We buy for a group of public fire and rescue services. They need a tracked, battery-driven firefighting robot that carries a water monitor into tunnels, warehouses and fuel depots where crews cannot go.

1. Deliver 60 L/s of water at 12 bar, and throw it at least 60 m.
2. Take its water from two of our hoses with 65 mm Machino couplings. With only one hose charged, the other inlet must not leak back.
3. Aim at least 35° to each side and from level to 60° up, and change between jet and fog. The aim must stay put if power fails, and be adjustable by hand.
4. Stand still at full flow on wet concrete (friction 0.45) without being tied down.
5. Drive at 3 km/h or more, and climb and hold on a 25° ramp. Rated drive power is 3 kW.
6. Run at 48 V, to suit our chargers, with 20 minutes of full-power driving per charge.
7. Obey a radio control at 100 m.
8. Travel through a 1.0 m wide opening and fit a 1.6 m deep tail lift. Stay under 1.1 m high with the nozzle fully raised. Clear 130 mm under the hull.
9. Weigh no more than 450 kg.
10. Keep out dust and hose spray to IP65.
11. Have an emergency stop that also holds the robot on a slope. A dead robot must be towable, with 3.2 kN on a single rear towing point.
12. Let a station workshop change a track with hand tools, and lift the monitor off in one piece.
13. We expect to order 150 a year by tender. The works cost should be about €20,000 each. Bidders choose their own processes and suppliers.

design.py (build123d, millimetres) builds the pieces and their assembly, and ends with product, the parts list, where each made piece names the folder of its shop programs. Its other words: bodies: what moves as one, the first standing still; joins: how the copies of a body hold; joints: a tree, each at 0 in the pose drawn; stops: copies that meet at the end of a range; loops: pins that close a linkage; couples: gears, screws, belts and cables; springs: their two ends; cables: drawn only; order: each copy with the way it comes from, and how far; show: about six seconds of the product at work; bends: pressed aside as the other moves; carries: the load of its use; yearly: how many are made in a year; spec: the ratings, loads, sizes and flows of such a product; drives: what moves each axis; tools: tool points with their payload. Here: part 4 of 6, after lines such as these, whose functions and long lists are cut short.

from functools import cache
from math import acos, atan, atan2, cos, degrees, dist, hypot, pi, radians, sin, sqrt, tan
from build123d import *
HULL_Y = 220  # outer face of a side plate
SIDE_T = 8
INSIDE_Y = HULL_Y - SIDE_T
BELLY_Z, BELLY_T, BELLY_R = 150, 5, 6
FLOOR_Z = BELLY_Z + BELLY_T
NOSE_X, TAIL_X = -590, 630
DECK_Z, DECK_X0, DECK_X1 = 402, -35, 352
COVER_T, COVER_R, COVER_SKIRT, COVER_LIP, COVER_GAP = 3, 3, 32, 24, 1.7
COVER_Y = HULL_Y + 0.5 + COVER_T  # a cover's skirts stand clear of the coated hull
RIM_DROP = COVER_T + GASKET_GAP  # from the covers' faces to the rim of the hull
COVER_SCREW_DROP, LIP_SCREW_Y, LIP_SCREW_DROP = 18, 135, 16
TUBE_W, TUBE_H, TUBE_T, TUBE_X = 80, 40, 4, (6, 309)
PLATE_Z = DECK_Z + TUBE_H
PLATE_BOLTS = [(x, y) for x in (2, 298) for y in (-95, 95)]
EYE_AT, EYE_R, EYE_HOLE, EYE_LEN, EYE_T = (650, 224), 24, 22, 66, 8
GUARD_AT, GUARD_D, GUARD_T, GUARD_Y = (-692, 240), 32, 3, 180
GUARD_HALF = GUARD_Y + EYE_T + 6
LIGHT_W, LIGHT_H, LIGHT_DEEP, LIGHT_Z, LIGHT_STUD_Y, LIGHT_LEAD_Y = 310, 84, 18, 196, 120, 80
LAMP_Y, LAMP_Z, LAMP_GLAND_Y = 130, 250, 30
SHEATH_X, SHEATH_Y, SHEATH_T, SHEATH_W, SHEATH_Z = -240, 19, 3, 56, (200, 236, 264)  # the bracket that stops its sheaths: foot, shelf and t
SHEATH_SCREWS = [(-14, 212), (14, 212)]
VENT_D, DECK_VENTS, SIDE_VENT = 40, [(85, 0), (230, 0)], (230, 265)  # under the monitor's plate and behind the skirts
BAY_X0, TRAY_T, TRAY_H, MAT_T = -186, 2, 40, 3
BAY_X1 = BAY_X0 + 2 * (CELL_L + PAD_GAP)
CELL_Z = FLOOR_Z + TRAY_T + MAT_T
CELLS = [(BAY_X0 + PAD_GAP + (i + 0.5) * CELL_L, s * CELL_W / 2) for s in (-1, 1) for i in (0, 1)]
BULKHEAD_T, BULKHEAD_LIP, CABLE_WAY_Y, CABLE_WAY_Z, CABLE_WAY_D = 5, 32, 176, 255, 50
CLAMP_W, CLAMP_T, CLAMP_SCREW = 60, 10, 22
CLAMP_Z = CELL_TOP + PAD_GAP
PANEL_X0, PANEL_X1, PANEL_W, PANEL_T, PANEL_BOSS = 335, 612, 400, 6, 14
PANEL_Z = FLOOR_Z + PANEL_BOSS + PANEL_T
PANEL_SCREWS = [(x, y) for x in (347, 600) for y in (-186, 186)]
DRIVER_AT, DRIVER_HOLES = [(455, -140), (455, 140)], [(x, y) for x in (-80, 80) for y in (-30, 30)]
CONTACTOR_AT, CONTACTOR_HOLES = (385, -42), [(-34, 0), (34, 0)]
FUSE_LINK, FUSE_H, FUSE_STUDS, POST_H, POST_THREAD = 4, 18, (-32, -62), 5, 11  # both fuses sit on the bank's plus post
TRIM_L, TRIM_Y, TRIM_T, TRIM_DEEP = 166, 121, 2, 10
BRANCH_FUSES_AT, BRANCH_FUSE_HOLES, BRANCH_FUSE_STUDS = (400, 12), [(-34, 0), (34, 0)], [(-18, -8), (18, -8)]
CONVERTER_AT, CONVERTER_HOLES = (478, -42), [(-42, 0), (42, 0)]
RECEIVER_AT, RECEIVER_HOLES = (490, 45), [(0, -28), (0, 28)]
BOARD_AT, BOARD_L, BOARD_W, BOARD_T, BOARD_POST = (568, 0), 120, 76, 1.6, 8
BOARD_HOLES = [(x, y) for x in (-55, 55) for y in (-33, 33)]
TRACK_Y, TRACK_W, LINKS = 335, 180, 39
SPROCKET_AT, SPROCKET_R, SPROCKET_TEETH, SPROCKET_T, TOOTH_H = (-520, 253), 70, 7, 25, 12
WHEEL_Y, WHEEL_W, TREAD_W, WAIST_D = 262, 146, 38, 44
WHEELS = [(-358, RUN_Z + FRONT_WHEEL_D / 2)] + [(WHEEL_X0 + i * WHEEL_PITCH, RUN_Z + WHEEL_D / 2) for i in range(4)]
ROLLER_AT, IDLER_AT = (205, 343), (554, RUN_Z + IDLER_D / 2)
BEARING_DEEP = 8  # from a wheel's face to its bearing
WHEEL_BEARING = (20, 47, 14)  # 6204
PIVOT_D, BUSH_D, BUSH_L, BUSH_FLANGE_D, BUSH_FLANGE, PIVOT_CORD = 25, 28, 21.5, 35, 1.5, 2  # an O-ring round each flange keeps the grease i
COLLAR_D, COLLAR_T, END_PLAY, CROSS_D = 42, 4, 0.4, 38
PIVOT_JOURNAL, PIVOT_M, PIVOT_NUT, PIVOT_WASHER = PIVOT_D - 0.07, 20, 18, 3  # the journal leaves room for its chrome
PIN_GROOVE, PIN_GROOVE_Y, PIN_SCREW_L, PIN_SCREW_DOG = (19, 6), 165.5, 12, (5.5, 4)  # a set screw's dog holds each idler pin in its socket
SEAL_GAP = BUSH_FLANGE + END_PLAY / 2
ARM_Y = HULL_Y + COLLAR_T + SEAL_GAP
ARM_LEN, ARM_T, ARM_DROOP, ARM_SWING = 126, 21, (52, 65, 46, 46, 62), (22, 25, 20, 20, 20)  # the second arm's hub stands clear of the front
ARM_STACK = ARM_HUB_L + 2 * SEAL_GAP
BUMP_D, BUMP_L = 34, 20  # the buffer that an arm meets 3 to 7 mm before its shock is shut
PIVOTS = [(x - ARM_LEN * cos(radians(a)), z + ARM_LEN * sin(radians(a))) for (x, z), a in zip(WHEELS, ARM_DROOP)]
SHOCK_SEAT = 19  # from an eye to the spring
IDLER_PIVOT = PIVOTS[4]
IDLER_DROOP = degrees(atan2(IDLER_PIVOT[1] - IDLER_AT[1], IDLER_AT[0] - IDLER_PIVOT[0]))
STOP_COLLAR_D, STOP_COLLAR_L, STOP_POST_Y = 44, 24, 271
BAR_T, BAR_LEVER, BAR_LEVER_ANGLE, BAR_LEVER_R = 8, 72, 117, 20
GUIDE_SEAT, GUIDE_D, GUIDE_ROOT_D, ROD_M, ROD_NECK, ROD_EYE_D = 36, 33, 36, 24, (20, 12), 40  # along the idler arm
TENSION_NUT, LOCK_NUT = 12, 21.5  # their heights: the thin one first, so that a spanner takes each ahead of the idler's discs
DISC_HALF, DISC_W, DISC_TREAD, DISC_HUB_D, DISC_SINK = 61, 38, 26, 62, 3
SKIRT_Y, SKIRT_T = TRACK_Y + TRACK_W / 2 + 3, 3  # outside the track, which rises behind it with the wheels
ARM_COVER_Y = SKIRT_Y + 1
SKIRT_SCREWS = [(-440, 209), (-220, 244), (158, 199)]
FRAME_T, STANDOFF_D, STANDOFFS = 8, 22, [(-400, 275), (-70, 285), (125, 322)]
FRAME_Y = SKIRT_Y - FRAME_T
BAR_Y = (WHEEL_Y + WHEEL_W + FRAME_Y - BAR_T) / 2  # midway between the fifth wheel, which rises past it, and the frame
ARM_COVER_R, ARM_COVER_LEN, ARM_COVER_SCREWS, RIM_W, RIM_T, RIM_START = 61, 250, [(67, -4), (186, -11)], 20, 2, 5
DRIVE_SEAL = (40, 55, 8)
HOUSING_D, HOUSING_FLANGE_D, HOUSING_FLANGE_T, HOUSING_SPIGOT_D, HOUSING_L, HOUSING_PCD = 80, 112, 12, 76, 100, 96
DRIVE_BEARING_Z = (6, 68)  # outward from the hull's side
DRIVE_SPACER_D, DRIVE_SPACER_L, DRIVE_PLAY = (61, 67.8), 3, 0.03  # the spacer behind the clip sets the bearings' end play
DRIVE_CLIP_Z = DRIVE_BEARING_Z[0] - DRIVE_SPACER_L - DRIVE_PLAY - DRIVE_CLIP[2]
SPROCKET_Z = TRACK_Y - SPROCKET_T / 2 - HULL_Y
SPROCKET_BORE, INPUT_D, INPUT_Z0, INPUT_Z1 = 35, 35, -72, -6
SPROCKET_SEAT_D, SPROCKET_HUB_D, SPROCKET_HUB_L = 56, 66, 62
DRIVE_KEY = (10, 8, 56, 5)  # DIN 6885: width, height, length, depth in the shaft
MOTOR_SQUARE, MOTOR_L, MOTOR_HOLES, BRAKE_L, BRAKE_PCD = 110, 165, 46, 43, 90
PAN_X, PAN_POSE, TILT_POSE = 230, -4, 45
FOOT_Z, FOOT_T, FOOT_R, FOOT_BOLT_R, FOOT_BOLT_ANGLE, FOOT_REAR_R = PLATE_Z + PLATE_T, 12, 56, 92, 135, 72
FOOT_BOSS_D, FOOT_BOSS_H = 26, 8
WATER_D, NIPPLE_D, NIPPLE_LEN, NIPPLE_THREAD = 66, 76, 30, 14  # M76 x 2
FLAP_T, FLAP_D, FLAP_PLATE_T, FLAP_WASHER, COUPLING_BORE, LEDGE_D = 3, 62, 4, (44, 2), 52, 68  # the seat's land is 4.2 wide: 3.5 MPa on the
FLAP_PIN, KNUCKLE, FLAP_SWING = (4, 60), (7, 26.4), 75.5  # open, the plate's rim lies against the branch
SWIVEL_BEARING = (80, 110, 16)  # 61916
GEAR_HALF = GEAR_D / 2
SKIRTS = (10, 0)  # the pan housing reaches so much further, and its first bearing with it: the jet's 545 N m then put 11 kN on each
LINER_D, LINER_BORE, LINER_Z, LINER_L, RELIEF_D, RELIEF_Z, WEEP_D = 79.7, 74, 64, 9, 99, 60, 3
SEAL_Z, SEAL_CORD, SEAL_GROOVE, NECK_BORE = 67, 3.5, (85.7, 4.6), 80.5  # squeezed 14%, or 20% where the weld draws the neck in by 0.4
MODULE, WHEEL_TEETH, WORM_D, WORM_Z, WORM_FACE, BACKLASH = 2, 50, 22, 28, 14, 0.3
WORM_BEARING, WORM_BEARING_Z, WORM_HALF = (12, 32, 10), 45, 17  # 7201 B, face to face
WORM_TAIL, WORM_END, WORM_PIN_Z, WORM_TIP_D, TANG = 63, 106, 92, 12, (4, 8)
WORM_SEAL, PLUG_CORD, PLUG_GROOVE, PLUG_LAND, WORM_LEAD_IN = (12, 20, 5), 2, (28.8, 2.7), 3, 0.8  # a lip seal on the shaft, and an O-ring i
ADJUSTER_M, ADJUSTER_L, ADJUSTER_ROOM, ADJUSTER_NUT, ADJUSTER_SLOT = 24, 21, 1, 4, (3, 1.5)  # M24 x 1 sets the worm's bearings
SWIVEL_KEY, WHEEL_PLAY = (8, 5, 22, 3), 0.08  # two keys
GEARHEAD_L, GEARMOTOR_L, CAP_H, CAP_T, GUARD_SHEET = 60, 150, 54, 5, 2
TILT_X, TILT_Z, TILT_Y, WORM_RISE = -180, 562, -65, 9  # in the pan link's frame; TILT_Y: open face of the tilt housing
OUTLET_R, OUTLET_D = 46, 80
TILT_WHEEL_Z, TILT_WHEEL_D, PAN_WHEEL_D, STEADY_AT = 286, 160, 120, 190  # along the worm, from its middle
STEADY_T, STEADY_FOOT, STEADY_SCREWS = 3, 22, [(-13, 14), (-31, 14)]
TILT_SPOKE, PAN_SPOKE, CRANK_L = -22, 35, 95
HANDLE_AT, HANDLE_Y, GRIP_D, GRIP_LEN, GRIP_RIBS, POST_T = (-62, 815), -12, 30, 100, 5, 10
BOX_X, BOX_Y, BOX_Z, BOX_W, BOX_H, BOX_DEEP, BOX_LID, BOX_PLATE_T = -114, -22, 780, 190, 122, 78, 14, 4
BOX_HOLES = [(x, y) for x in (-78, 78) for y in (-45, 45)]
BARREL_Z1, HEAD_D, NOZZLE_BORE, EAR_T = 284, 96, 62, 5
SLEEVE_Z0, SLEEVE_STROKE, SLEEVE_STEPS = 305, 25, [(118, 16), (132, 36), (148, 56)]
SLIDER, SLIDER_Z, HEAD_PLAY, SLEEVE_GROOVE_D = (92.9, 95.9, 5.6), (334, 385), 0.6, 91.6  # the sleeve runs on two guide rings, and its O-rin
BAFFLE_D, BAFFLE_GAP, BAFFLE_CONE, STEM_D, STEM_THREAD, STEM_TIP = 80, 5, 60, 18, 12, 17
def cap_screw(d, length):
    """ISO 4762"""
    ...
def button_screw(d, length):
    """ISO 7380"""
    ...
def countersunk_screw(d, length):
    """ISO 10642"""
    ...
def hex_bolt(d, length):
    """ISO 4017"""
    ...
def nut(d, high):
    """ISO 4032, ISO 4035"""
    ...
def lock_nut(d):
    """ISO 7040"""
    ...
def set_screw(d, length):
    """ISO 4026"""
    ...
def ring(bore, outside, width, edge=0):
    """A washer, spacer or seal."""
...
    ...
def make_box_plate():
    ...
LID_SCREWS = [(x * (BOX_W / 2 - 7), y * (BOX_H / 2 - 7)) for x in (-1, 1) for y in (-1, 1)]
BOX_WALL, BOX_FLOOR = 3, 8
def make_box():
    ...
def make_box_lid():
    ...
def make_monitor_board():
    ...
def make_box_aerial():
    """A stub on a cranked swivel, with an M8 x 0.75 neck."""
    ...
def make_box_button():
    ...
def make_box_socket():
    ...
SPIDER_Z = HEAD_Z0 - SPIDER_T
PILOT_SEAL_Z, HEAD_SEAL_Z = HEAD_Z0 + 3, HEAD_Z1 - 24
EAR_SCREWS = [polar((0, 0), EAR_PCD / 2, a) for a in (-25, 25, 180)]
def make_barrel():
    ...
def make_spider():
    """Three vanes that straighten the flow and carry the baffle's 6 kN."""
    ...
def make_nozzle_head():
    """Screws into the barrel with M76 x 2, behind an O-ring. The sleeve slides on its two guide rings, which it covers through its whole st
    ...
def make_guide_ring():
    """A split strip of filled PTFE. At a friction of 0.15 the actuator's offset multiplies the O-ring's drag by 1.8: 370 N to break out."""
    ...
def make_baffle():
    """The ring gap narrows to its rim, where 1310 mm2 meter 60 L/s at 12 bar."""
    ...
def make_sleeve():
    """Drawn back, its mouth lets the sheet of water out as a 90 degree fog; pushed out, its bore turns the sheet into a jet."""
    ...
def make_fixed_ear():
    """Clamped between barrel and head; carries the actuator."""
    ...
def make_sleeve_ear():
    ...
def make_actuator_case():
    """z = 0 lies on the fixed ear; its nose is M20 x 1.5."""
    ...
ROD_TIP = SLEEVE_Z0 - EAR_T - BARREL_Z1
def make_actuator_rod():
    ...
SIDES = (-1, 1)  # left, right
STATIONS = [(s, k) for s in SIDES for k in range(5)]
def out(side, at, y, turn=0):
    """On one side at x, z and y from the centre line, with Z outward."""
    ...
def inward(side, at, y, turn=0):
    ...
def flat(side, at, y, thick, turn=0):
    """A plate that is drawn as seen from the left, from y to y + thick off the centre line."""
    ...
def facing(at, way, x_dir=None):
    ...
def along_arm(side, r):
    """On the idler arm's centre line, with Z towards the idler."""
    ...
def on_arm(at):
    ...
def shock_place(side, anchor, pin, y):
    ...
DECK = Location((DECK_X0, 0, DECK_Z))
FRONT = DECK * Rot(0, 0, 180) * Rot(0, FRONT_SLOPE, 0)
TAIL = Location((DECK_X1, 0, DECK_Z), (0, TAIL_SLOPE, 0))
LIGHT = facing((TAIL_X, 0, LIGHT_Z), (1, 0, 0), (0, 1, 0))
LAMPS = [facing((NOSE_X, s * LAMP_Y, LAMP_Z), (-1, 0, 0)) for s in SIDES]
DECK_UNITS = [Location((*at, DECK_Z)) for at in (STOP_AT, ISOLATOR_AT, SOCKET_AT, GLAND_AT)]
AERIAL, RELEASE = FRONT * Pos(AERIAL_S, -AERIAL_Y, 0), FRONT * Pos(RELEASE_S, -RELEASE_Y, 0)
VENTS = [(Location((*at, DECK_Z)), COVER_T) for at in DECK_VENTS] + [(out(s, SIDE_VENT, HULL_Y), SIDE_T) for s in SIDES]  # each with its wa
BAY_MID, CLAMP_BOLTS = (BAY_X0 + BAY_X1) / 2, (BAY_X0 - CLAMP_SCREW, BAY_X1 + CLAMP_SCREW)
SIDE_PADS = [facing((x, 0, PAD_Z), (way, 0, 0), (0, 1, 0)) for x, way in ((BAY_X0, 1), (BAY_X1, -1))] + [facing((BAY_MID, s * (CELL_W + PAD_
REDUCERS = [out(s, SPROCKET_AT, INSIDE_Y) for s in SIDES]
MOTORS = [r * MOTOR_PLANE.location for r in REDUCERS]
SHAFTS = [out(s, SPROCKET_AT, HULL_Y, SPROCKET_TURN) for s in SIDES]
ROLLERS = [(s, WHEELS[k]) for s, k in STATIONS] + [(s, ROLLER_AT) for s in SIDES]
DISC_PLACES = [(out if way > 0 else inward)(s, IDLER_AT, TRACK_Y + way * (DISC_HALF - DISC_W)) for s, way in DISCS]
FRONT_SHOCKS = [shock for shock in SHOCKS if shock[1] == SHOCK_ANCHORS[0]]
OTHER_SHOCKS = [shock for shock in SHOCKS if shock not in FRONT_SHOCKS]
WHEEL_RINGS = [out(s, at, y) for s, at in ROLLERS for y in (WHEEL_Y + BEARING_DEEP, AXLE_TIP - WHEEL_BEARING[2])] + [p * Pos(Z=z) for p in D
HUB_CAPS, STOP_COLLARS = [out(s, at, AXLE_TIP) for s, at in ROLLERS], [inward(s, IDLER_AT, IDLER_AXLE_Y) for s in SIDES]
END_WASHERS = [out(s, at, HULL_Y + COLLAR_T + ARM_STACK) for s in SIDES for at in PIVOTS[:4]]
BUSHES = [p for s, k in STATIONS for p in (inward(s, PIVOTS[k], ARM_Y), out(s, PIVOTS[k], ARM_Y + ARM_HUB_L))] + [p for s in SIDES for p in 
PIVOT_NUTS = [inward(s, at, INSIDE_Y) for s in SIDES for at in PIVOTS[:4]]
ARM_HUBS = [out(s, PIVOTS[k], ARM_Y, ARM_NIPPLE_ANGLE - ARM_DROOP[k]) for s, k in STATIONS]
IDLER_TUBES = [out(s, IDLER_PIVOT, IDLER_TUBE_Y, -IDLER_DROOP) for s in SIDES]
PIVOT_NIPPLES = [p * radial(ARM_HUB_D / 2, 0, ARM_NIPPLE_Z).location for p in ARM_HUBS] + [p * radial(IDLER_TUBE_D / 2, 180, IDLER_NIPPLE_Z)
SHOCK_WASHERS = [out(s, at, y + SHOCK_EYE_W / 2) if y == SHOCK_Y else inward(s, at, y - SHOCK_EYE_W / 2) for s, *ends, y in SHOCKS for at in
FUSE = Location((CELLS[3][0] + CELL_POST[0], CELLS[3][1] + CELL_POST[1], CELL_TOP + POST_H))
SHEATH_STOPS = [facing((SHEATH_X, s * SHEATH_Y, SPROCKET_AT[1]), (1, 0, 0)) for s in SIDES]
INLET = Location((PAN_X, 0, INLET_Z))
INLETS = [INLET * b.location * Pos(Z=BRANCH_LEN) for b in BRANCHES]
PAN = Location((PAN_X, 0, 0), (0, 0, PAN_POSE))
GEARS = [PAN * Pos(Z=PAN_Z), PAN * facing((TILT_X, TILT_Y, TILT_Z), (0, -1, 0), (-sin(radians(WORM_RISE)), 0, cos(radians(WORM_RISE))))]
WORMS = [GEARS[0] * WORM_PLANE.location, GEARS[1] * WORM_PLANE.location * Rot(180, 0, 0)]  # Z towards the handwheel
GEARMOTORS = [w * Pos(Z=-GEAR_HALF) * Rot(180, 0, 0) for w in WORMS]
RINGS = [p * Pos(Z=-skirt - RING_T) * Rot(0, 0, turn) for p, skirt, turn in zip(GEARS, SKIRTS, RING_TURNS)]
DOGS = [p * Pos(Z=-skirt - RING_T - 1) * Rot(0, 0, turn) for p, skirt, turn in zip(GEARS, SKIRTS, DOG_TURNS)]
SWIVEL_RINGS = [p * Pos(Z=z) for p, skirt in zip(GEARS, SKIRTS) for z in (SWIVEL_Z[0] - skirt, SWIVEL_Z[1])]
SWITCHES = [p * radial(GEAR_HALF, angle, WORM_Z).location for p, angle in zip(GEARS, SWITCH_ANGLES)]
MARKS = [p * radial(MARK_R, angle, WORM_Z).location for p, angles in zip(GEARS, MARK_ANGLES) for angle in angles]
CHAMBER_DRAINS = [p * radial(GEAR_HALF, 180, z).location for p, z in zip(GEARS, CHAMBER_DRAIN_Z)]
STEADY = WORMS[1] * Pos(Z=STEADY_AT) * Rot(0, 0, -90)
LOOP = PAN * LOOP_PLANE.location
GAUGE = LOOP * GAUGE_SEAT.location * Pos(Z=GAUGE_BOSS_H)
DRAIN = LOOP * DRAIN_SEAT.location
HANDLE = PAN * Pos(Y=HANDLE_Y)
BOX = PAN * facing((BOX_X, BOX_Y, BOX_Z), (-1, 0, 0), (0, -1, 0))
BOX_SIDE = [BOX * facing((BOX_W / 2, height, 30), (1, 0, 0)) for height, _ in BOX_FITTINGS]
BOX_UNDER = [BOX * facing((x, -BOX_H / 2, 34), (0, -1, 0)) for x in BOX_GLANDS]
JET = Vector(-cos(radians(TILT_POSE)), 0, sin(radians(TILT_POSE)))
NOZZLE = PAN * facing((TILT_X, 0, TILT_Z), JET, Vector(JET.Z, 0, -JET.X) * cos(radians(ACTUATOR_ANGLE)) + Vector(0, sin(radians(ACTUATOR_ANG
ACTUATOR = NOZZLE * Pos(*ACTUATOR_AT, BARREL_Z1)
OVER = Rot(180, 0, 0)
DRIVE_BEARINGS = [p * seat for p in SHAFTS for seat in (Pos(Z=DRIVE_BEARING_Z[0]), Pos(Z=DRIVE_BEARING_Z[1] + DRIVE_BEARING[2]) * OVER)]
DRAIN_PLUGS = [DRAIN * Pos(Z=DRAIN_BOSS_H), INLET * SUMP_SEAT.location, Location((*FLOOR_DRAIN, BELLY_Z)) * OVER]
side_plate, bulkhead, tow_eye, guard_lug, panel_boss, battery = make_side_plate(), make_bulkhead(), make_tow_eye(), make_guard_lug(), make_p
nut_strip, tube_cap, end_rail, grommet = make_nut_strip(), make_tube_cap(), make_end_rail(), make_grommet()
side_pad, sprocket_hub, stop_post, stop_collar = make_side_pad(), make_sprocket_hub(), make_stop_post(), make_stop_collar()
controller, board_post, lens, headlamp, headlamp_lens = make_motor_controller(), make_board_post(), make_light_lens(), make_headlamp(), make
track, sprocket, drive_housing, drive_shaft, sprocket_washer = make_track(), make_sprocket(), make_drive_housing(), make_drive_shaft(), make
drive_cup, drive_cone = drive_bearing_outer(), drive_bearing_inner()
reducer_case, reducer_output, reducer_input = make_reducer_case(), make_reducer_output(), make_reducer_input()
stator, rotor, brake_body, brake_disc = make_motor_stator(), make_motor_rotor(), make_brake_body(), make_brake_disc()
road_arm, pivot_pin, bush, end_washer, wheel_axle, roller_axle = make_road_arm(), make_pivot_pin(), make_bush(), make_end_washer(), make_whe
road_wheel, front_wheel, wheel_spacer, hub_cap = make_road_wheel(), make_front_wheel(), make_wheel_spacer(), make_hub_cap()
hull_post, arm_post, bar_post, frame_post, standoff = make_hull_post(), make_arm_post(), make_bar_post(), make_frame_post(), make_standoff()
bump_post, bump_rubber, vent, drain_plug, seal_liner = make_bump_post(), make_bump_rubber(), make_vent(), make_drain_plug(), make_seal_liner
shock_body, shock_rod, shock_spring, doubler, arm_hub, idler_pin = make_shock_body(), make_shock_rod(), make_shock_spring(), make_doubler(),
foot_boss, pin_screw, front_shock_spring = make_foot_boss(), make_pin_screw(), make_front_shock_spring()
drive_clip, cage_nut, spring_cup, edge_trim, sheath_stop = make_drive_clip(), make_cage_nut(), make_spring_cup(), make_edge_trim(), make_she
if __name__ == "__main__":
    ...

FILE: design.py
    flap_knuckle, flap_washer, flap_pin, inlet_gasket = make_flap_knuckle(), make_flap_washer(), make_flap_pin(), make_inlet_gasket()
    swivel_outer, drain_valve, guide_ring, drive_spacer = swivel_bearing_outer(), make_drain_valve(), make_guide_ring(), make_drive_spacer()
    cover_boss, shaft_spacer, idler_tube, idler_bar, spring_guide = make_cover_boss(), make_shaft_spacer(), make_idler_tube(), make_idler_bar(), make_spring_guide()
    tension_rod, rod_eye, tension_spring, spring_seat = make_tension_rod(), make_rod_eye(), make_tension_spring(), make_spring_seat()
    idler_axle, idler_disc, disc_spacer, arm_cover, rim, skirt = make_idler_axle(), make_idler_disc(), make_disc_spacer(), make_arm_cover(), make_arm_cover_rim(), make_skirt()
    gusset, inlet_socket, coupling, flap, flap_plate, grip = make_gusset(), make_inlet_socket(), make_coupling(), make_flap(), make_flap_plate(), make_grip()
    swivel_ring, circlip, worm_wheel, worm = make_swivel_ring(), make_circlip(), make_worm_wheel(), make_worm()
    worm_sleeve, worm_cap, spring_pin, grease_nipple, proximity_switch = make_worm_sleeve(), make_worm_cap(), make_spring_pin(), make_grease_nipple(), make_proximity_switch()
    gearhead, gearmotor, gearmotor_cap, gearmotor_shaft = make_gearhead(), make_gearmotor(), make_gearmotor_cap(), make_gearmotor_shaft()

    assembly = Compound(children=[
        Location() * make_belly(),  # Belly-1
        *[flat(s, (0, 0), INSIDE_Y, SIDE_T) * side_plate for s in SIDES],  # Side plate
        Location((CREASES[0][0], 0, CREASES[0][1]), (0, 0, 180)) * make_front_rail(),  # Front rail-1
        Location((CREASES[1][0], 0, CREASES[1][1])) * make_tail_rail(),  # Tail rail-1

        *[p * Pos(s, 0, -RIM_DROP) * end_rail for p, s in ((FRONT, FRONT_WALL_S), (TAIL, TAIL_WALL_S))],  # End rail
        *[Location((x, 0, FLOOR_Z), (0, 0, turn)) * bulkhead for x, turn in ((BAY_X0, 180), (BAY_X1, 0))],  # Bulkhead
        Location((BAY_MID, 0, FLOOR_Z)) * make_battery_tray(),  # Battery tray-1
        *[Location((x, y, FLOOR_Z)) * panel_boss for x, y in PANEL_SCREWS],  # Panel boss
        *[flat(s, EYE_AT, HULL_Y, EYE_T) * tow_eye for s in SIDES],  # Tow eye
        *[flat(s, GUARD_AT, GUARD_Y, EYE_T) * guard_lug for s in SIDES],  # Guard lug
        out(1, GUARD_AT, 0) * make_guard_tube(),  # Guard tube-1
        *[out(s, GUARD_AT, GUARD_HALF) * tube_cap for s in SIDES],  # Tube cap
        *[out(s, at, HULL_Y) * pivot_pin for s in SIDES for at in PIVOTS[:4]],  # Pivot pin
        *[p * ring(21, 37, PIVOT_WASHER) for p in PIVOT_NUTS],  # Pivot washer
        *[p * Pos(Z=PIVOT_WASHER) * nut(PIVOT_M, PIVOT_NUT) for p in PIVOT_NUTS],  # Pivot nut
        *[out(s, SHOCK_ANCHORS[k], HULL_Y) * hull_post for s, k in STATIONS],  # Hull post
        *[inward(s, SHOCK_ANCHORS[k], INSIDE_Y) * doubler for s, k in STATIONS],  # Doubler
        *[out(s, BUMP_POSTS[k], HULL_Y) * bump_post for s, k in STATIONS],  # Bump post
        *[out(s, BUMP_POSTS[k], ARM_Y + (ARM_T - BUMP_L) / 2) * bump_rubber for s, k in STATIONS],  # Bump rubber
        *[out(s, at, HULL_Y) * standoff for s in SIDES for at in STANDOFFS],  # Standoff
        *[out(s, ROLLER_AT, HULL_Y) * roller_axle for s in SIDES],  # Roller axle
        *[out(s, STOP_POST, HULL_Y) * stop_post for s in SIDES],  # Stop post
        DECK * make_deck(),  # Deck-1
        FRONT * make_front_cover(),  # Front cover-1
        TAIL * make_tail_cover(),  # Tail cover-1
        DECK * Pos(Z=-RIM_DROP) * make_deck_gasket(),  # Deck gasket-1
        FRONT * Pos(Z=-RIM_DROP) * make_front_gasket(),  # Front gasket-1
        TAIL * Pos(Z=-RIM_DROP) * make_tail_gasket(),  # Tail gasket-1
        *[out(s, at, COVER_Y) * button_screw(8, 12) for s in SIDES for at in COVER_SCREWS],  # Cover screw
        *[out(s, at, COVER_Y) * hex_bolt(8, 12) for s in SIDES for at in COVER_BOLTS],  # Cover bolt
        *[facing((x + way * COVER_T, s * LIP_SCREW_Y, z), (way, 0, 0)) * button_screw(5, 8) for x, way, z in zip((NOSE_X, TAIL_X), SIDES, LIP_SCREW_Z) for s in SIDES],  # Lip screw
        Location((TUBE_X[0], 0, DECK_Z + TUBE_H / 2)) * make_front_tube(),  # Front tube-1
        Location((TUBE_X[1], 0, DECK_Z + TUBE_H / 2)) * make_rear_tube(),  # Rear tube-1
        Location((0, 0, PLATE_Z)) * make_monitor_plate(),  # Monitor plate-1
        *[Location((x, y, FOOT_Z)) * ring(10.5, 20, 2) for x, y in PLATE_BOLTS],  # Plate washer
        *[Location((x, y, FOOT_Z + 2)) * cap_screw(10, 25) for x, y in PLATE_BOLTS],  # Plate bolt
        *[Location((x, 0, PLATE_Z - TUBE_T)) * nut_strip for x, _ in PLATE_BOLTS[::2]],  # Nut strip

        Location((BAY_MID, 0, FLOOR_Z + TRAY_T)) * make_battery_mat(),  # Battery mat-1
        *[p * side_pad for p in SIDE_PADS],  # Side pad
        *[Location((x, y, CELL_Z), (0, 0, 180 * (y < 0))) * battery for x, y in CELLS],  # Battery
        Location((BAY_MID, 0, CLAMP_Z)) * make_clamp_bar(),  # Clamp bar-1
        Location((BAY_MID, 0, CLAMP_Z)) * make_clamp_pad(),  # Clamp pad-1
        *[Location((x, 0, CLAMP_Z + CLAMP_T)) * hex_bolt(8, 25) for x in CLAMP_BOLTS],  # Clamp bolt
        *[Location((x, 0, CLAMP_Z - BULKHEAD_T)) * OVER * lock_nut(8) for x in CLAMP_BOLTS],  # Clamp nut
        *[facing((x, s * CABLE_WAY_Y, CABLE_WAY_Z), (way, 0, 0)) * grommet for x, way in ((BAY_X0, -1), (BAY_X1, 1)) for s in SIDES],  # Grommet
        *[Location((BAY_X1 + BULKHEAD_LIP, s * TRIM_Y, CLAMP_Z)) * edge_trim for s in SIDES],  # Edge trim
        Location() * make_sheath_bracket(),  # Sheath bracket-1
        *[facing((BAY_X0 - BULKHEAD_T - SHEATH_T, y, z), (-1, 0, 0)) * cap_screw(6, 8) for y, z in SHEATH_SCREWS],  # Bracket screw
        *[p * sheath_stop for p in SHEATH_STOPS],  # Sheath stop
        Location((0, 0, PANEL_Z - PANEL_T)) * make_panel(),  # Panel-1
        *[Location((x, y, PANEL_Z)) * cap_screw(6, 16) for x, y in PANEL_SCREWS],  # Panel screw
        *[Location((*at, PANEL_Z)) * controller for at in DRIVER_AT],  # Motor controller
        Location((*CONTACTOR_AT, PANEL_Z)) * make_contactor(),  # Contactor-1
        FUSE * make_fuse(),  # Fuse-1
        FUSE * Pos(Z=FUSE_LINK) * cap_screw(6, 12),  # Fuse screw-1
        Location((*BRANCH_FUSES_AT, PANEL_Z)) * make_branch_fuses(),  # Branch fuses-1
        Location((*CONVERTER_AT, PANEL_Z)) * make_converter(),  # Converter-1
        Location((*RECEIVER_AT, PANEL_Z)) * make_receiver(),  # Receiver-1
        *[Location((x, y, PANEL_Z + UNIT_FOOT)) * cap_screw(4, 10) for x, y in UNIT_SCREWS],  # Unit screw
        *[Location((x, y, PANEL_Z)) * board_post for x, y in BOARD_SCREWS],  # Board post
        Location((*BOARD_AT, PANEL_Z + BOARD_POST), (0, 0, 90)) * make_control_board(),  # Control board-1
        *[p * cap_screw(3, 6) for p in [Location((x, y, PANEL_Z + BOARD_POST + BOARD_T)) for x, y in BOARD_SCREWS] + [BOX * Pos(x, y, BOX_FLOOR + 2 + BOARD_T) for x, y in BOARD_HOLES]],  # Board screw
        DECK_UNITS[0] * make_stop_button(),  # Stop button-1
        DECK_UNITS[1] * make_isolator(),  # Isolator-1
        DECK_UNITS[2] * make_charging_socket(),  # Charging socket-1
        RELEASE * make_release_knob(),  # Release knob-1
        *[p * Pos(Z=-COVER_T) * OVER * panel_nut(22) for p in (*DECK_UNITS[:3], RELEASE)],  # Switch nut
        DECK_UNITS[3] * gland(16, 7),  # Deck gland-1
        DECK_UNITS[3] * Pos(Z=-COVER_T) * OVER * panel_nut(16),  # Gland nut-1
        AERIAL * make_aerial(),  # Aerial-1
        AERIAL * Pos(Z=-COVER_T) * OVER * panel_nut(8, 4),  # Aerial nut-1
        LIGHT * make_light_bar(),  # Light bar-1
        *[LIGHT * Pos(s * LIGHT_W / 4, 0, LIGHT_DEEP - 3) * lens for s in SIDES],  # Light lens
        *[LIGHT * Pos(s * LIGHT_STUD_Y, 14, -BELLY_T) * OVER * lock_nut(6) for s in SIDES],  # Light nut
        LIGHT * Pos(LIGHT_LEAD_Y, 14, -BELLY_T) * OVER * make_cable_bush(),  # Cable bush-1
        *[p * headlamp for p in LAMPS],  # Headlamp
        *[p * Pos(Z=37) * headlamp_lens for p in LAMPS],  # Headlamp lens
        *[p * Pos(Z=-BELLY_T) * OVER * lock_nut(8) for p in LAMPS],  # Headlamp nut
        *[facing((NOSE_X, s * LAMP_GLAND_Y, LAMP_Z), (-1, 0, 0)) * gland(12, 6) for s in SIDES],  # Lamp gland
        *[p * vent for p, _ in VENTS],  # Vent
        *[p * Pos(Z=-wall) * OVER * panel_nut(VENT_D) for p, wall in VENTS],  # Vent nut

        *[out(-1, (0, 0), -s * TRACK_Y) * track for s in SIDES],  # Track
        *[p * reducer_case for p in REDUCERS],  # Reducer case
        *[p * Pos(Z=-SIDE_T) * reducer_output for p in SHAFTS],  # Reducer output
        *[p * reducer_input for p in MOTORS],  # Reducer input
        *[p * stator for p in MOTORS],  # Motor stator
        *[p * rotor for p in MOTORS],  # Motor rotor
        *[p * Pos(x, y, 12) * cap_screw(8, 25) for p in MOTORS for x, y in MOTOR_SCREWS],  # Motor screw
        *[p * Pos(Z=MOTOR_L) * brake_body for p in MOTORS],  # Brake body
        *[p * Pos(Z=MOTOR_L) * brake_disc for p in MOTORS],  # Brake disc
        *[p * Pos(x, y, MOTOR_L + BRAKE_L - 11) * cap_screw(4, 40) for p in MOTORS for x, y in BRAKE_SCREWS],  # Brake screw
        *[out(s, SPROCKET_AT, HULL_Y) * drive_housing for s in SIDES],  # Drive housing
        *[p * Pos(x, y, SIDE_T + HOUSING_FLANGE_T) * cap_screw(8, 30) for p in REDUCERS for x, y in HOUSING_SCREWS],  # Housing screw
        *[p * drive_shaft for p in SHAFTS],  # Drive shaft
        *[p * drive_cup for p in DRIVE_BEARINGS],  # Drive bearing outer
        *[p * drive_cone for p in DRIVE_BEARINGS],  # Drive bearing inner
        *[p * Pos(Z=DRIVE_BEARING_Z[0] - DRIVE_SPACER_L) * drive_spacer for p in SHAFTS],  # Drive spacer
        *[p * Pos(Z=DRIVE_CLIP_Z) * drive_clip for p in SHAFTS],  # Drive clip
        *[p * Pos(Z=HOUSING_L - DRIVE_SEAL[2]) * ring(*DRIVE_SEAL, 0.5) for p in SHAFTS],  # Shaft seal
        *[p * Pos(INPUT_D / 2 - DRIVE_KEY[3], 0, INPUT_KEY_Z) * parallel_key(DRIVE_KEY) for p in SHAFTS],  # Input key
        *[p * Pos(SPROCKET_BORE / 2 - DRIVE_KEY[3], 0, SPROCKET_KEY_Z) * parallel_key(DRIVE_KEY) for p in SHAFTS],  # Sprocket key
        *[p * Pos(Z=SPROCKET_Z) * sprocket for p in SHAFTS],  # Sprocket
        *[p * Pos(Z=SPROCKET_Z) * sprocket_hub for p in SHAFTS],  # Sprocket hub
        *[p * Pos(Z=SPROCKET_Z + SPROCKET_HUB_L) * sprocket_washer for p in SHAFTS],  # Sprocket washer
        *[p * Pos(Z=SPROCKET_Z + SPROCKET_HUB_L + END_WASHER_T) * hex_bolt(10, 20) for p in SHAFTS],  # Sprocket bolt

        out(1, IDLER_PIVOT, 0) * make_cross_shaft(),  # Cross shaft-1
        *[out(s, IDLER_PIVOT, HULL_Y) * idler_pin for s in SIDES],  # Idler pin
        *[Location((IDLER_PIVOT[0], s * PIN_GROOVE_Y, IDLER_PIVOT[1] + PIN_GROOVE[0] / 2 + PIN_SCREW_L)) * pin_screw for s in SIDES],  # Pin screw
        *[out(s, IDLER_PIVOT, y) * shaft_spacer for s in SIDES for y in (HULL_Y, HULL_Y + COLLAR_T + ARM_STACK, FRAME_Y - COLLAR_T)],  # Shaft spacer
        *[flat(s, PIVOTS[k], ARM_Y, ARM_T, -ARM_DROOP[k]) * road_arm for s, k in STATIONS],  # Road arm
        *[p * arm_hub for p in ARM_HUBS],  # Arm hub
        *[p * bush for p in BUSHES],  # Bush
        *[p * Pos(Z=SEAL_GAP / 2) * o_ring(BUSH_FLANGE_D, PIVOT_CORD) for p in BUSHES],  # Pivot seal
        *[p * grease_nipple for p in PIVOT_NIPPLES],  # Pivot nipple
        *[p * end_washer for p in END_WASHERS],  # End washer
        *[p * Pos(Z=END_WASHER_T) * hex_bolt(10, 20) for p in END_WASHERS],  # Pivot bolt
        *[out(s, WHEELS[k], ARM_Y + ARM_T) * wheel_axle for s, k in STATIONS],  # Wheel axle
        *[out(s, ARM_POSTS[k], ARM_Y + ARM_T) * arm_post for s, k in STATIONS],  # Arm post
        *[out(s, WHEELS[0], WHEEL_Y) * front_wheel for s in SIDES],  # Front wheel
        *[out(s, at, WHEEL_Y) * road_wheel for s, at in ROLLERS if at != WHEELS[0]],  # Road wheel
        *[p * bearing_ring(WHEEL_BEARING, True) for p in WHEEL_RINGS],  # Wheel bearing outer
        *[p * bearing_ring(WHEEL_BEARING, False) for p in WHEEL_RINGS],  # Wheel bearing inner
        *[out(s, at, WHEEL_Y + BEARING_DEEP + WHEEL_BEARING[2]) * wheel_spacer for s, at in ROLLERS],  # Wheel spacer
        *[p * hub_cap for p in HUB_CAPS],  # Hub cap
        *[p * Pos(Z=HUB_CAP_T) * hex_bolt(10, 25) for p in HUB_CAPS],  # Hub bolt
        *[shock_place(*shock) * shock_body for shock in FRONT_SHOCKS],  # Front shock body
        *[shock_place(*shock) * shock_rod for shock in FRONT_SHOCKS],  # Front shock rod
        *[shock_place(*shock) * Pos(Z=SHOCK_SEAT) * front_shock_spring for shock in FRONT_SHOCKS],  # Front shock spring
        *[shock_place(*shock) * shock_body for shock in OTHER_SHOCKS],  # Shock body
        *[shock_place(*shock) * shock_rod for shock in OTHER_SHOCKS],  # Shock rod
        *[shock_place(*shock) * Pos(Z=SHOCK_SEAT) * shock_spring for shock in OTHER_SHOCKS],  # Shock spring
        *[p * ring(8.4, 24, 2) for p in SHOCK_WASHERS],  # Shock washer
        *[p * Pos(Z=2) * cap_screw(8, 16) for p in SHOCK_WASHERS],  # Shock screw
        *[p * idler_tube for p in IDLER_TUBES],  # Idler tube
        *[flat(s, IDLER_PIVOT, BAR_Y, BAR_T, -IDLER_DROOP) * idler_bar for s in SIDES],  # Idler bar
        *[inward(s, BAR_POST, BAR_Y) * bar_post for s in SIDES],  # Bar post
        *[inward(s, FRAME_POST, FRAME_Y) * frame_post for s in SIDES],  # Frame post
        *[out(s, on_arm(at), BAR_Y + BAR_T) * cover_boss for s in SIDES for at in ARM_COVER_SCREWS],  # Cover boss
        *[along_arm(s, 0) * spring_guide for s in SIDES],  # Spring guide
        *[along_arm(s, GUIDE_SEAT) * tension_spring for s in SIDES],  # Tension spring
        *[along_arm(s, CAGE_R - SEAT_T) * spring_seat for s in SIDES],  # Spring seat
        *[along_arm(s, CAGE_R) * cage_nut for s in SIDES],  # Cage nut
        *[along_arm(s, 0) * spring_cup for s in SIDES],  # Spring cup
        *[along_arm(s, NUT_R) * nut(ROD_M, TENSION_NUT) for s in SIDES],  # Tension nut
        *[along_arm(s, NUT_R + TENSION_NUT) * nut(ROD_M, LOCK_NUT) for s in SIDES],  # Lock nut
        *[along_arm(s, 0) * tension_rod for s in SIDES],  # Tension rod
        *[out(s, IDLER_AT, TRACK_Y, -IDLER_DROOP) * rod_eye for s in SIDES],  # Rod eye
        *[out(s, IDLER_AT, IDLER_AXLE_Y) * idler_axle for s in SIDES],  # Idler axle
        *[p * stop_collar for p in STOP_COLLARS],  # Stop collar
        *[p * Pos(Z=STOP_COLLAR_L) * hex_bolt(10, 40) for p in STOP_COLLARS],  # Collar bolt
        *[p * idler_disc for p in DISC_PLACES],  # Idler disc
        *[p * Pos(Z=DISC_SINK + WHEEL_BEARING[2]) * disc_spacer for p in DISC_PLACES],  # Disc spacer
        *[flat(s, IDLER_PIVOT, ARM_COVER_Y, SKIRT_T, -IDLER_DROOP) * arm_cover for s in SIDES],  # Arm cover
        *[flat(s, IDLER_PIVOT, ARM_COVER_Y - RIM_W, RIM_W, -IDLER_DROOP) * rim for s in SIDES],  # Arm cover rim
        *[out(s, on_arm(at), ARM_COVER_Y + SKIRT_T) * button_screw(8, 12) for s in SIDES for at in ARM_COVER_SCREWS],  # Arm cover screw
        flat(-1, (0, 0), FRAME_Y, FRAME_T) * make_left_frame(),  # Left frame-1
        flat(1, (0, 0), FRAME_Y, FRAME_T) * make_right_frame(),  # Right frame-1
        *[out(s, at, SKIRT_Y) * countersunk_screw(8, 20) for s in SIDES for at in FRAME_SCREWS],  # Frame screw
        *[flat(s, (0, 0), SKIRT_Y, SKIRT_T) * skirt for s in SIDES],  # Skirt
        *[out(s, at, SKIRT_Y + SKIRT_T) * button_screw(8, 12) for s in SIDES for at in SKIRT_SCREWS],  # Skirt screw

        Location((PAN_X, 0, FOOT_Z)) * make_foot(),  # Foot-1
        *[Location((PAN_X + x, y, FOOT_Z + FOOT_T)) * foot_boss for x, y in FOOT_BOLTS],  # Foot boss
        *[Location((PAN_X + x, y, FOOT_Z + FOOT_T + FOOT_BOSS_H)) * ring(10.5, 20, 2) for x, y in FOOT_BOLTS],  # Foot washer
        *[Location((PAN_X + x, y, FOOT_Z + FOOT_T + FOOT_BOSS_H + 2)) * cap_screw(10, 45) for x, y in FOOT_BOLTS],  # Foot bolt
        *[Location((PAN_X + x, y, PLATE_Z)) * OVER * lock_nut(10) for x, y in FOOT_BOLTS],  # Foot nut
        Location((PAN_X + FOOT_REAR_R, 0, PLATE_Z)) * OVER * countersunk_screw(8, 20),  # Foot screw-1
        INLET * make_inlet_body(),  # Inlet body-1

        *[Location((PAN_X, 0, FOOT_Z + FOOT_T), (0, 0, s * FOOT_BOLT_ANGLE)) * Rot(90, 0, 0) * gusset for s in SIDES],  # Gusset
        *[p * inlet_socket for p in INLETS],  # Inlet socket
        *[p * Pos(Z=FLAP_Z) * flap for p in INLETS],  # Flap
        *[p * Pos(Z=FLAP_Z - FLAP_PLATE_T) * flap_plate for p in INLETS],  # Flap plate
        *[p * Pos(Z=FLAP_Z + FLAP_T) * flap_washer for p in INLETS],  # Flap washer
        *[p * Pos(Z=FLAP_Z + FLAP_T + FLAP_WASHER[1]) * button_screw(5, 8) for p in INLETS],  # Flap screw
        *[p * FLAP_HINGE.location * Pos(Z=-KNUCKLE[1] / 2) * flap_knuckle for p in INLETS],  # Flap knuckle
        *[p * FLAP_HINGE.location * Pos(Z=-FLAP_PIN[1] / 2) * flap_pin for p in INLETS],  # Flap pin
        *[p * Pos(Z=GASKET_Z) * inlet_gasket for p in INLETS],  # Inlet gasket
        *[p * Pos(Z=NIPPLE_LEN) * coupling for p in INLETS],  # Coupling
        GEARS[0] * make_pan_spigot(),  # Pan spigot-1
        GEARS[1] * make_tilt_spigot(),  # Tilt spigot-1
        DOGS[0] * make_pan_dog(),  # Pan dog-1
        DOGS[1] * make_tilt_dog(),  # Tilt dog-1
        GEARS[0] * make_pan_housing(),  # Pan housing-1
        GEARS[1] * make_gear_housing(),  # Gear housing-1
        *[p * Pos(Z=LINER_Z) * seal_liner for p in GEARS],  # Seal liner
        *[p * swivel_ring for p in RINGS],  # Swivel ring
        *[p * Pos(x, y) * OVER * cap_screw(5, 16) for p in RINGS for x, y in RING_SCREWS],  # Ring screw
        *[p * swivel_outer for p in SWIVEL_RINGS],  # Swivel bearing outer
        *[p * bearing_ring(SWIVEL_BEARING, False) for p in SWIVEL_RINGS],  # Swivel bearing inner
        GEARS[0] * Pos(Z=WHEEL_HUB - SKIRTS[0]) * make_swivel_spacer(),  # Swivel spacer-1
        *[p * Rot(0, 0, turn) * Pos(SWIVEL_BEARING[0] / 2 - SWIVEL_KEY[3], 0, SWIVEL_KEY_Z) * parallel_key(SWIVEL_KEY) for p in GEARS for turn in (0, 180)],  # Swivel key
        *[p * worm_wheel for p in GEARS],  # Worm wheel
        *[p * Pos(Z=CLIP_Z) * circlip for p in GEARS],  # Circlip
        *[p * Pos(Z=SEAL_Z) * o_ring(79, SEAL_CORD) for p in GEARS],  # Swivel seal
        *[p * worm for p in WORMS],  # Worm
        *[p * Pos(Z=z) * bearing_ring(WORM_BEARING, True) for p in WORMS for z in (-WORM_BEARING_Z - WORM_BEARING[2], WORM_BEARING_Z)],  # Worm bearing outer
        *[p * Pos(Z=z) * bearing_ring(WORM_BEARING, False) for p in WORMS for z in (-WORM_BEARING_Z - WORM_BEARING[2], WORM_BEARING_Z)],  # Worm bearing inner
        *[p * Pos(Z=GEAR_HALF - WORM_SLEEVE) * worm_sleeve for p in WORMS],  # Worm sleeve
        *[p * Pos(Z=GEAR_HALF - WORM_SLEEVE + 1) * ring(*WORM_SEAL, 0.3) for p in WORMS],  # Worm seal
        *[p * end * Pos(Z=GEAR_HALF - WORM_SLEEVE + PLUG_LAND + PLUG_GROOVE[1] / 2) * o_ring(28.5, PLUG_CORD) for p in WORMS for end in (Location(), OVER)],  # Bore seal
        *[p * Pos(Z=GEAR_HALF + CAP_T) * panel_nut(ADJUSTER_M, ADJUSTER_NUT) for p in WORMS],  # Worm nut
        *[p * Pos(Z=GEAR_HALF) * worm_cap for p in WORMS],  # Worm cap
        *[p * Pos(x, y, GEAR_HALF + CAP_T) * cap_screw(4, 12) for p in WORMS for x, y in WORM_SCREWS],  # Cap screw
        *[p * gearhead for p in GEARMOTORS],  # Gearhead
        *[p * gearmotor for p in GEARMOTORS],  # Gearmotor
        *[p * gearmotor_cap for p in GEARMOTORS],  # Gearmotor cap
        *[p * gearmotor_shaft for p in GEARMOTORS],  # Gearmotor shaft
        *[p * Pos(x, y, CAP_T) * cap_screw(4, 12) for p in GEARMOTORS for x, y in WORM_SCREWS],  # Gearhead screw
        *[p * facing((PAD_X, 0, WORM_Z), (1, 0, 0)) * grease_nipple for p in GEARS],  # Grease nipple
        *[p * drain_valve for p in CHAMBER_DRAINS],  # Drain valve
        *[p * proximity_switch for p in SWITCHES],  # Proximity switch
        *[p * panel_nut(8, 4) for p in SWITCHES],  # Sensor nut
        *[p * set_screw(MARK_D, MARK_L) for p in MARKS],  # Mark screw
        WORMS[0] * Pos(Z=WORM_PIN_Z - HUB_PIN) * Rot(0, 0, PAN_SPOKE) * make_pan_handwheel(),  # Pan handwheel-1
        WORMS[1] * make_muff(),  # Muff-1
        WORMS[1] * make_extension(),  # Extension-1
        WORMS[1] * Pos(Z=TILT_WHEEL_Z) * Rot(0, 0, TILT_SPOKE) * make_tilt_handwheel(),  # Tilt handwheel-1
        WORMS[1] * Pos(Z=EXTENSION_END) * ring(5.3, 15, 1.2),  # Handwheel washer-1
        WORMS[1] * Pos(Z=EXTENSION_END + 1.2) * button_screw(5, 10),  # Handwheel screw-1
        *[p * Rot(0, 90, 0) * spring_pin for p in (WORMS[0] * Pos(Z=WORM_PIN_Z), *(WORMS[1] * Pos(Z=z) for z in (*MUFF_PINS, TILT_WHEEL_Z + HUB_PIN)))],  # Spring pin
        STEADY * make_steady(),  # Steady-1
        *[STEADY * facing((STEADY_REACH - STEADY_T, y, z), (-1, 0, 0)) * button_screw(4, 8) for y, z in STEADY_SCREWS],  # Steady screw
        GEARS[1] * make_motor_guard(),  # Motor guard-1
        *[GEARS[1] * facing((PAD_X + GUARD_SHEET, y, z), (1, 0, 0)) * button_screw(4, 8) for y, z in GUARD_SCREWS],  # Guard screw
        PAN * ELBOW_PLANE.location * make_riser_elbow(),  # Riser elbow-1
        LOOP * make_loop(),  # Loop-1
        LOOP * GAUGE_SEAT.location * make_gauge_boss(),  # Gauge boss-1
        DRAIN * make_drain_boss(),  # Drain boss-1
        *[p * drain_plug for p in DRAIN_PLUGS],  # Drain plug
        GAUGE * make_gauge_case(),  # Gauge case-1
        GAUGE * Pos(Z=GAUGE_FACE - 1) * make_gauge_dial(),  # Gauge dial-1
        GAUGE * Pos(Z=GAUGE_FACE) * Rot(0, 0, 225) * make_gauge_pointer(),  # Gauge pointer-1
        GAUGE * Pos(Z=GAUGE_FACE + 3) * make_gauge_glass(),  # Gauge glass-1
        HANDLE * Plane.XZ.location * make_handle_post(),  # Handle post-1
        *[HANDLE * out(s, HANDLE_AT, POST_T / 2) * grip for s in SIDES],  # Grip
        HANDLE * out(1, HANDLE_AT, 25) * make_grip_stud(),  # Grip stud-1
        BOX * make_box_plate(),  # Box plate-1
        BOX * make_box(),  # Box-1
        *[BOX * Pos(x, y, -BOX_PLATE_T) * OVER * button_screw(4, 10) for x, y in BOX_HOLES],  # Box screw
        BOX * Pos(Z=BOX_FLOOR + 2) * make_monitor_board(),  # Monitor board-1
        BOX * Pos(Z=BOX_DEEP - BOX_LID) * make_box_lid(),  # Box lid-1
        *[BOX * Pos(x, y, BOX_DEEP - 4) * cap_screw(4, 20) for x, y in LID_SCREWS],  # Lid screw
        BOX_SIDE[0] * make_box_aerial(),  # Box aerial-1
        BOX_SIDE[1] * make_box_button(),  # Box button-1
        BOX_SIDE[2] * make_box_socket(),  # Box socket-1
        *[p * gland(12, 7) for p in BOX_UNDER],  # Box gland
        PAN * facing((TILT_X, -OUTLET_R, TILT_Z), JET.cross(Vector(0, 1, 0)), JET) * make_outlet_elbow(),  # Outlet elbow-1
        NOZZLE * Pos(Z=OUTLET_R) * make_nipple(),  # Nipple-1
        NOZZLE * Pos(Z=OUTLET_R + SEAT_Z) * make_nozzle_gasket(),  # Nozzle gasket-1
        NOZZLE * make_barrel(),  # Barrel-1
        NOZZLE * Pos(Z=SPIDER_Z) * make_spider(),  # Spider-1
        NOZZLE * make_baffle(),  # Baffle-1
        NOZZLE * Pos(Z=SPIDER_Z) * OVER * lock_nut(STEM_THREAD),  # Baffle nut-1
        NOZZLE * make_nozzle_head(),  # Nozzle head-1
        NOZZLE * Pos(Z=PILOT_SEAL_Z + 1.65) * o_ring(67.5, 2.5),  # Head seal-1
        NOZZLE * Pos(Z=HEAD_SEAL_Z + 1.65) * o_ring(91, 2.5),  # Sleeve seal-1
        *[NOZZLE * Pos(Z=z + 0.1) * guide_ring for z in SLIDER_Z],  # Guide ring
        NOZZLE * Pos(Z=BARREL_Z1) * make_fixed_ear(),  # Fixed ear-1
        NOZZLE * make_sleeve(),  # Sleeve-1
        NOZZLE * Pos(Z=SLEEVE_Z0 - EAR_T) * make_sleeve_ear(),  # Sleeve ear-1
        *[NOZZLE * Pos(x, y, SLEEVE_Z0 - EAR_T) * OVER * button_screw(4, 12) for x, y in EAR_SCREWS],  # Ear screw
        ACTUATOR * make_actuator_case(),  # Actuator case-1
        ACTUATOR * make_actuator_rod(),  # Actuator rod-1
        ACTUATOR * Pos(Z=ROD_TIP + EAR_T) * lock_nut(6),  # Actuator nut-1
    ])


# ================================================================ the product
def copies(name, *numbers):
    return [f"{name}-{n}" for n in numbers]


def some(name, count, batch=0):
    """The copies of one batch, where each batch has count of them."""
    return copies(name, *range(batch * count + 1, batch * count + count + 1))


def point(place, x=0, y=0, z=0):
    return [round(v, 3) for v in (place * Pos(x, y, z)).position]


def way(place, x=0, y=0, z=1):
    return [round(b - a, 6) for a, b in zip(place.position, (place * Pos(x, y, z)).position)]


def xyz(side, at, y):
    return [round(at[0], 3), side * y, round(at[1], 3)]


def thread(male, d, pitch, start, end):
    start, end = ([0, 0, p] if isinstance(p, (int, float)) else list(p) for p in (start, end))
    return {"male": male, "d": d, "pitch": pitch, "from": start, "to": end}


def made(material, finish, *names, **more):
    return {name: {"folder": name.lower().replace(" ", "_"), "material": material, "finish": finish, **more} for name in names}


def bought(what, *names, **more):
    return {name: {"bought": what, **more} for name in names}


def unit(what, material, finish, **grams):
    return {name.replace("_", " "): {"bought": what, "material": material, "finish": finish, "grams": g} for name, g in grams.items()}


RED, SKIRT_RED, BLACK, ANODISED = "#e3191e paint", "#f03020 paint", "black paint", "black anodised"
STEEL, STRONG, WROUGHT, SHEET_ALU = "mild steel S235", "structural steel S355", "aluminium 6061-T6", "aluminium 5052-H32"

pieces = {
    **made(STEEL, RED, "Belly", "Side plate", "Front rail", "Tail rail", "End rail", "Bulkhead", "Battery tray", "Panel boss", "Tow eye", "Guard lug", "Guard tube", "Standoff",
           "Deck", "Front cover", "Tail cover", "Front tube", "Rear tube", "Nut strip", "Monitor plate", "Doubler"),
    **made(STEEL, SKIRT_RED, "Skirt", "Arm cover", "Arm cover rim"),
    **made(STEEL, BLACK, "Left frame", "Right frame", "Idler tube", "Idler bar", "Cover boss", "Drive housing"),
    **made(STEEL, "zinc steel", "Clamp bar", "Sprocket washer", "Wheel spacer", "Disc spacer", "Spring seat", "Spring cup", "Sheath bracket"),
    **made(STEEL, "blackened steel", "Drive spacer"),
    **made(STRONG, RED, "Roller axle", "Stop post", "Bump post", "Cross shaft"),
    **made(STRONG, BLACK, "Road arm", "Arm hub", "Spring guide", "Sprocket hub"),
    **made("stainless steel 304", RED, "Hull post"),
    **made("stainless steel 304", BLACK, "Arm post", "Bar post", "Frame post"),
    **made("alloy steel 42CrMo4", "chrome", "Pivot pin", "Idler pin"),
    **made(STRONG, "zinc steel", "Rod eye"),
    **made("steel C45", BLACK, "Wheel axle"),
    **made("steel C45", "zinc steel", "Idler axle", "Stop collar"),
    **made("alloy steel 42CrMo4", "zinc steel", "Tension rod"),
    **made("alloy steel 42CrMo4", "blackened steel", "Drive shaft"),
    **made("wear steel 450 HB", BLACK, "Sprocket"),
    **made("spring steel", RED, "Tension spring"),
    **made("foam", "black foam", "Deck gasket", "Front gasket", "Tail gasket", "Clamp pad", "Side pad"),
    **made("rubber EPDM", "black rubber", "Battery mat", "Flap", "Inlet gasket", "Nozzle gasket"),
    **made("FR4", "green", "Control board", "Monitor board"),
    **made(WROUGHT, "#2e2e32 paint", "Road wheel", "Front wheel", "Idler disc", "Hub cap"),
    **made(SHEET_ALU, "aluminium", "Panel"),
    **made(SHEET_ALU, RED, "Foot", "Gusset", "Handle post", "Box plate", "Steady", "Motor guard", "Worm cap", "Pan dog", "Tilt dog"),
    **made("aluminium A356", RED, "Inlet body", "Riser elbow", "Loop", "Outlet elbow"),
    **made(WROUGHT, RED, "Nipple", "Inlet socket", "Pan housing", "Gear housing", "Gauge boss", "Foot boss", "Drain boss", "Tilt spigot", "Pan spigot"),
    **made(WROUGHT, "aluminium", "Swivel spacer", "Worm sleeve", "Grip"),
    **made(WROUGHT, ANODISED, "Barrel", "Nozzle head", "Sleeve", "Spider", "Baffle", "Fixed ear", "Sleeve ear"),
    **made("phosphor bronze", "bronze", "Worm wheel"),
    **made("stainless steel 304", "stainless steel", "Muff", "Flap plate", "Flap knuckle", "Flap washer", "Swivel ring", "End washer", "Shaft spacer"),
    **made("stainless steel 316", "stainless steel", "Seal liner"),
    **made("stainless steel 420", "stainless steel", "Extension", "Worm"),

    **unit("rubber track 180 x 72 x 39 links, steel cores and cords", "rubber", "#353535 rubber", Track=36000),
    **unit("brushless motor 48 V 1500 W 3000 rpm with Hall sensors, 110 flange", "steel", BLACK, Motor_stator=5600, Motor_rotor=2300),
    **unit("right-angle planetary gearbox 25:1, 150 N m rated, 270 N m peak, hollow output 35", "steel", "grey paint", Reducer_case=4900, Reducer_output=1100, Reducer_input=400),
    **unit("spring-applied holding brake 8 N m with hand release and its NC switch, 24 V 25 W, bore 14, 103 x 43", "steel", "zinc steel", Brake_body=1400, Brake_disc=150),
    **unit("taper roller bearing 32008, 40 x 68 x 19", "bearing steel", "steel", Drive_bearing_outer=89, Drive_bearing_inner=181),
    **bought("BEARING 6204", "Wheel bearing outer", "Wheel bearing inner"),
    **unit("angular contact ball bearing 7201 B, 12 x 32 x 10", "bearing steel", "steel", Worm_bearing_outer=25, Worm_bearing_inner=12),
    **unit("stainless sealed ball bearing 61916-2RS, 80 x 110 x 16", "stainless steel", "steel", Swivel_bearing_outer=260, Swivel_bearing_inner=120),
    **unit("rotary shaft seal 40 x 55 x 8, type AS, nbr", "rubber NBR", "black rubber", Shaft_seal=20),
    **unit("rotary shaft seal 12 x 20 x 5, type AS, nbr", "rubber NBR", "black rubber", Worm_seal=3),
    **unit("flanged wrapped bronze bush 25 x 28 x 21.5, flange 35, with grease pockets", "bronze", "bronze", Bush=27),
    **bought("split guide ring 96 x 93 x 5.6, filled PTFE", "Guide ring", material="PTFE", finish="brown plastic", grams=6, flexible=True),
    **unit("coil-over shock absorber 125 x 28, eyes 18 x 20 with polymer bushes, spring 130 N/mm, preload 350 N by its collar", "steel", BLACK, Shock_body=195, Shock_rod=115),
    **unit("coil-over shock absorber 125 x 28, eyes 18 x 20 with polymer bushes, spring 130 N/mm, preload 350 N by its collar", "spring steel", RED, Shock_spring=200),
    **unit("coil-over shock absorber 125 x 28, eyes 18 x 20 with polymer bushes, preset SiCr barrel spring 46 x 8, 130 N/mm, preload 1900 N", "steel", BLACK, Front_shock_body=195, Front_shock_rod=115),
    **unit("coil-over shock absorber 125 x 28, eyes 18 x 20 with polymer bushes, preset SiCr barrel spring 46 x 8, 130 N/mm, preload 1900 N", "spring steel", RED, Front_shock_spring=330),
    **unit("buffer sleeve 22 x 34 x 20, 90 Shore A", "TPU", "black rubber", Bump_rubber=13),
    **unit("sealed lead-acid battery 12 V 52 Ah, 223 x 135 x 177", "ABS", "dark grey plastic", Battery=14500),
    **unit("brushless motor controller 48 V 40 A, 100 A peak", "aluminium", "aluminium", Motor_controller=950),
    **unit("contactor 48 V 200 A with precharge, 24 V coil", "PA6", "black plastic", Contactor=430),
    **unit("battery-post fuse block with fuses 200 A and 15 A, 58 V", "PA6", "black plastic", Fuse=150),
    **unit("fuse holder with a blade fuse 15 A 58 V and a spare", "PA6", "black plastic", Branch_fuses=60),
    **unit("dc-dc converter 48 V to 24 V 15 A, fused", "aluminium", "aluminium", Converter=320),
    **unit("radio receiver 433 MHz, 24 V, with a 5 V serial output", "ABS", "dark grey plastic", Receiver=70),
    **unit("emergency stop button 22 mm, 40 mm head, twist release, 2 NC, 24 V 10 A", "PA6", "red plastic", Stop_button=70),
    **unit("battery isolator switch 48 V 250 A, 22 mm neck", "PA6", "black plastic", Isolator=130),
    **unit("charging socket 48 V 10 A with cap, 22 mm neck", "PA6", "black plastic", Charging_socket=40),
    **unit("locking pull knob for two Bowden cables, 22 mm neck", "PA6", "black plastic", Release_knob=90),
    **unit("stub aerial 433 MHz on a knuckle", "TPE", "black plastic", Aerial=15),
    **unit("stub aerial 433 MHz on a cranked swivel", "TPE", "black plastic", Box_aerial=12),
    **unit("LED light bar 24 V 36 W", "aluminium", "aluminium", Light_bar=950),
    **unit("LED light bar 24 V 36 W", "PC", "#8c7b6b plastic", Light_lens=40),
    **unit("LED headlamp 24 V 15 W", "aluminium", BLACK, Headlamp=180),
    **unit("LED headlamp 24 V 15 W", "PC", "white plastic", Headlamp_lens=8),
    **unit("hose coupling, Machino 65 male, M76 x 2", "aluminium", "aluminium", Coupling=480),
    **unit("geared dc motor 24 V 60 W 50 rpm 6.5 N m, IP67, with multi-turn absolute encoder, SSI", "aluminium", "aluminium", Gearhead=520, Gearmotor_cap=40, Gearmotor_shaft=40),
    **unit("geared dc motor 24 V 60 W 50 rpm 6.5 N m, IP67, with multi-turn absolute encoder, SSI", "steel", "#3c3e46 paint", Gearmotor=800),
    **unit("electric linear actuator 24 V, 400 N, 6 mm/s, stroke 25, with end switches", "aluminium", "aluminium", Actuator_case=260, Actuator_rod=35),
    **unit("two-spoke handwheel 160 with handle, bore 12", "PA6-GF30", "black plastic", Tilt_handwheel=260),
    **unit("two-spoke handwheel 120, bore 12", "PA6-GF30", "black plastic", Pan_handwheel=170),
    **unit("back-entry pressure gauge 63, 0 to 25 bar, G1/4, with a 4 to 20 mA output, IP65", "stainless steel", "stainless steel", Gauge_case=170),
    **unit("back-entry pressure gauge 63, 0 to 25 bar, G1/4, with a 4 to 20 mA output, IP65", "aluminium", "white paint", Gauge_dial=7),
    **unit("back-entry pressure gauge 63, 0 to 25 bar, G1/4, with a 4 to 20 mA output, IP65", "aluminium", BLACK, Gauge_pointer=1),
    **unit("back-entry pressure gauge 63, 0 to 25 bar, G1/4, with a 4 to 20 mA output, IP65", "PC", "clear", Gauge_glass=6),
    **unit("die-cast enclosure 190 x 122 x 78, IP66", "aluminium", "#d9dbde paint", Box=480, Box_lid=220),
    **unit("push button 12 mm, 24 V 2 A, IP67", "PA6", "red plastic", Box_button=10),
    **unit("service socket 16 mm with cap, 24 V 5 A", "PA6", "black plastic", Box_socket=15),
    **unit("inductive proximity switch M8 x 1, 24 V, 2 mm on steel", "stainless steel", "stainless steel", Proximity_switch=15),
    **unit("set screw with dog point ISO 4028 M8 x 12, 45H, with thread lock", "steel", "zinc steel", Pin_screw=3),
    **unit("grease nipple M6", "steel", "zinc steel", Grease_nipple=3, Pivot_nipple=3),
    **unit("relief and drain valve M6, IP67", "stainless steel", "stainless steel", Drain_valve=3),
    **unit("Bowden sheath stop M6, for a 5 mm sheath", "brass", "brass", Sheath_stop=5),
    **unit("edge trim for 5 mm sheet, 12 x 9, cut to 166", "rubber EPDM", "black rubber", Edge_trim=12),
    **unit("slotted lock nut KM6, M30 x 1.5, 45 x 7", "steel", "zinc steel", Cage_nut=43),
    **unit("thin lock nut M24 x 1", "stainless steel", "stainless steel", Worm_nut=9),
    **unit("screw plug G1/4 with sealing ring", "stainless steel", RED, Drain_plug=16),
    **unit("cable gland M16 x 1.5", "PA6", "black plastic", Deck_gland=8),
    **unit("cable gland M12 x 1.5", "PA6", "black plastic", Box_gland=5, Lamp_gland=5),
    **unit("hooded filter vent M40 x 1.5, 8 cm2, IP65", "PA6", "black plastic", Vent=35),
    **bought("rubber grommet for a 50 mm hole, 50 x 42, 5 mm panel", "Grommet", material="rubber EPDM", finish="black rubber", grams=12, flexible=True),
    **unit("sealing bush for an 8 mm hole and a 5 mm cable", "rubber EPDM", "black rubber", Cable_bush=1),
    **unit("ribbed end cap for round tube 32 x 3", "LDPE", "black plastic", Tube_cap=5),
    **unit("panel nut M40 x 1.5", "PA6", "black plastic", Vent_nut=6),
    **unit("panel nut M22 x 1.5", "PA6", "black plastic", Switch_nut=3),
    **unit("panel nut M16 x 1.5", "PA6", "black plastic", Gland_nut=2),
    **unit("panel nut M8 x 1", "stainless steel", "stainless steel", Sensor_nut=3),
    **unit("panel nut M8 x 0.75", "brass", "brass", Aerial_nut=3),
    **unit("hexagon standoff M3 x 8, male and female", "brass", "brass", Board_post=2),
    **unit("large washer ISO 7093, 8.4 x 24 x 2", "stainless steel", "stainless steel", Shock_washer=6),
    **unit("parallel key DIN 6885 A 10 x 8 x 56", "steel C45", "steel", Input_key=34, Sprocket_key=34),
    **unit("thin parallel key 8 x 5 x 22", "stainless steel", "steel", Swivel_key=6),
    **unit("large washer ISO 7093, 5.3 x 15 x 1.2", "stainless steel", "stainless steel", Handwheel_washer=1.5),
    **unit("spring pin ISO 8752 4 x 20", "stainless spring steel", "steel", Spring_pin=1.3),
    **bought("shaft circlip DIN 471 80 x 2.5, groove 76.5 x 2.65", "Circlip", material="stainless spring steel", finish="steel", grams=30, flexible=True),
    **bought("bore circlip DIN 472 68 x 2.5, groove 71 x 2.65", "Drive clip", material="spring steel", finish="blackened steel", grams=19, flexible=True),
    **bought("ORING 35x2", "Pivot seal", material="rubber NBR"), **bought("ORING 28.5x2", "Bore seal", material="rubber NBR"),
    **bought("ISO2338 4x60", "Flap pin", material="stainless steel 316"), **bought("ISO7380 M5x8", "Flap screw", material="stainless steel 316"),
    **bought("ISO4762 M8x16", "Shock screw", finish="stainless steel"), **bought("ISO4762 M6x8", "Bracket screw"), **bought("ISO4762 M6x12", "Fuse screw", finish="stainless steel"),
